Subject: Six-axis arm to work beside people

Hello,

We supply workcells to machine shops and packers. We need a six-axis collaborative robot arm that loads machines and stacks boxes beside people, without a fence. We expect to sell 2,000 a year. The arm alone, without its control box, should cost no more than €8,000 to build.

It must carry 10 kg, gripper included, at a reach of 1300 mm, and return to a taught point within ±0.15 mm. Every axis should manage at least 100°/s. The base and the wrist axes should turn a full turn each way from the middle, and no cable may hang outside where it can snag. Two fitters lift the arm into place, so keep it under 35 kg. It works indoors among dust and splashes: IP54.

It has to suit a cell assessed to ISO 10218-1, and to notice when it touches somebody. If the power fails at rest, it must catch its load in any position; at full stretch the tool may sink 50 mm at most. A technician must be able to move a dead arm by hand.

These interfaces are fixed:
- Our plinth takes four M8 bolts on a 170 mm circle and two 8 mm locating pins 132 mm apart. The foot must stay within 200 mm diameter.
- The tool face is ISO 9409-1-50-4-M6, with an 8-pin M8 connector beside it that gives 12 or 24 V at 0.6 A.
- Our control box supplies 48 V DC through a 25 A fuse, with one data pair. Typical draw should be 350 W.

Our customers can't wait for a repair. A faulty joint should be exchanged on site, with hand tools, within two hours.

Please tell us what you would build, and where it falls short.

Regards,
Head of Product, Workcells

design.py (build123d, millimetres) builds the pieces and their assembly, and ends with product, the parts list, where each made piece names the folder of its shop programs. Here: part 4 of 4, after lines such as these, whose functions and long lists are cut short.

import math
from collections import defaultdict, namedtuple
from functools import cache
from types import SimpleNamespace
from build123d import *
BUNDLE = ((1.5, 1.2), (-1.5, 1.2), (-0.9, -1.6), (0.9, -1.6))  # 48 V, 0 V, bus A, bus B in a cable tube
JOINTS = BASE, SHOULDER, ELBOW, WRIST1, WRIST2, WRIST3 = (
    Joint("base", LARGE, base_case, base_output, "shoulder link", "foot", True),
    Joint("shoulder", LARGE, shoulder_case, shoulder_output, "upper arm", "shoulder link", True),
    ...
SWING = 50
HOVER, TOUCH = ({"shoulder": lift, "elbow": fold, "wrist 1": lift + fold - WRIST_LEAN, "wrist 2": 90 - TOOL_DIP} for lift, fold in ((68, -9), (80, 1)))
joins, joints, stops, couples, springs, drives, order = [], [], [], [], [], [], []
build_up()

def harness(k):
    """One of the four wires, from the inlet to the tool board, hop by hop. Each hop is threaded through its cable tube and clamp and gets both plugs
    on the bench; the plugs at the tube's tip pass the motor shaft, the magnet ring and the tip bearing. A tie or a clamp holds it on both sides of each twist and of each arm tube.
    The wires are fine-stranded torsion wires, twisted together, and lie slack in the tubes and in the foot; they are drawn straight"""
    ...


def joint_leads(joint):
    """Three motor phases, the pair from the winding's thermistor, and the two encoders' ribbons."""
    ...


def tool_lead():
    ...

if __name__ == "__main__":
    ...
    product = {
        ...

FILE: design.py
        # Rails: 48 V from the control box, 13 A steady and 25 A (1200 W) for 2 s, fused there at 25 A; the controller holds the sum of the axes to that, and the
        #   shoulder at peak torque and full speed takes 21 A. It runs through the 30 A inlet, whose shell earths the foot, and on from board to board (red and black):
        #   2.5 mm2 and 26 A plugs to the elbow; behind a 10 A fuse on the elbow's board, 0.75 mm2 and 10 A plugs.
        #   Behind a 2 A fuse, each drive board feeds its brake and steps down to 12 V, 0.1 A (gate drivers) and 3.3 V, 0.2 A (processors, bus, encoders);
        #   behind a 1 A fuse, the tool board steps down to 12 or 24 V, 0.6 A, as its processor chooses, and 3.3 V.
        #   What the motors give back goes to a 55 V chopper with a 2 ohm resistor in the control box, on the arm's side of the contactors.
        # Motors: a bridge of six MOSFETs on the joint's own board, by the yellow, green and blue leads. A shunt in each leg is read both ways by a Kelvin pair, and the current is
        #   limited to what gives the peak torque: 20 A rms at base and shoulder, 15 A at the elbow, 6 A at the wrists. A gap pad leads its heat into the bearing plate.
        # Brakes: each solenoid is soldered to its board, drawn in with 48 V for 0.1 s, then held at a regulated 0.15 A; without current the spring lifts the pin into the star wheel.
        #   Its two switches in series each have a gate driver of their own on the 12 V rail.
        # Encoders: the optical head (motor) and the magnetic head (output) reach both processors by a ribbon each.
        # Thermistors: one beside the bridge, and one in the winding by the white pair; the second processor reads them.
        # Bus: RS-485 (white and black), from the inlet through all seven boards; the tool board ends it.
        # Stop: the button and its two contactors are in the control box; once the arm is slowed they cut the 48 V. Under 40 V, which is more than a coasting motor makes,
        #   each board's supply shuts itself off, which stops its bridge and drops its brake. Either of a board's two processors can do the same alone.
        "cables": [*(wire for k in range(len(BUNDLE)) for wire in harness(k)), *(lead for joint in JOINTS for lead in joint_leads(joint)), tool_lead()],
        "order": order,
        "show": [
            {"move": {"base": -SWING, **HOVER, "wrist 3": -180}, "seconds": 1.4}, {"move": TOUCH, "seconds": 0.5}, {"move": HOVER, "seconds": 0.5},
            {"move": {"base": SWING, "wrist 3": 180}, "seconds": 2}, {"move": TOUCH, "seconds": 0.5},
            {"move": {joint.name: 0 for joint in JOINTS}, "seconds": 1.4}],
        "carries": [{"on": ["Tool flange-1"], "newtons": 100}],
        "stands": False, "mounted": ["Foot-1"],
        "spec": {"grams": 28900, "volts": 48, "watts": 350, "ip": 54, "mates": [["Tool flange-1", "PCD 50"], ["Foot-1", "PCD 170"]]},
    }
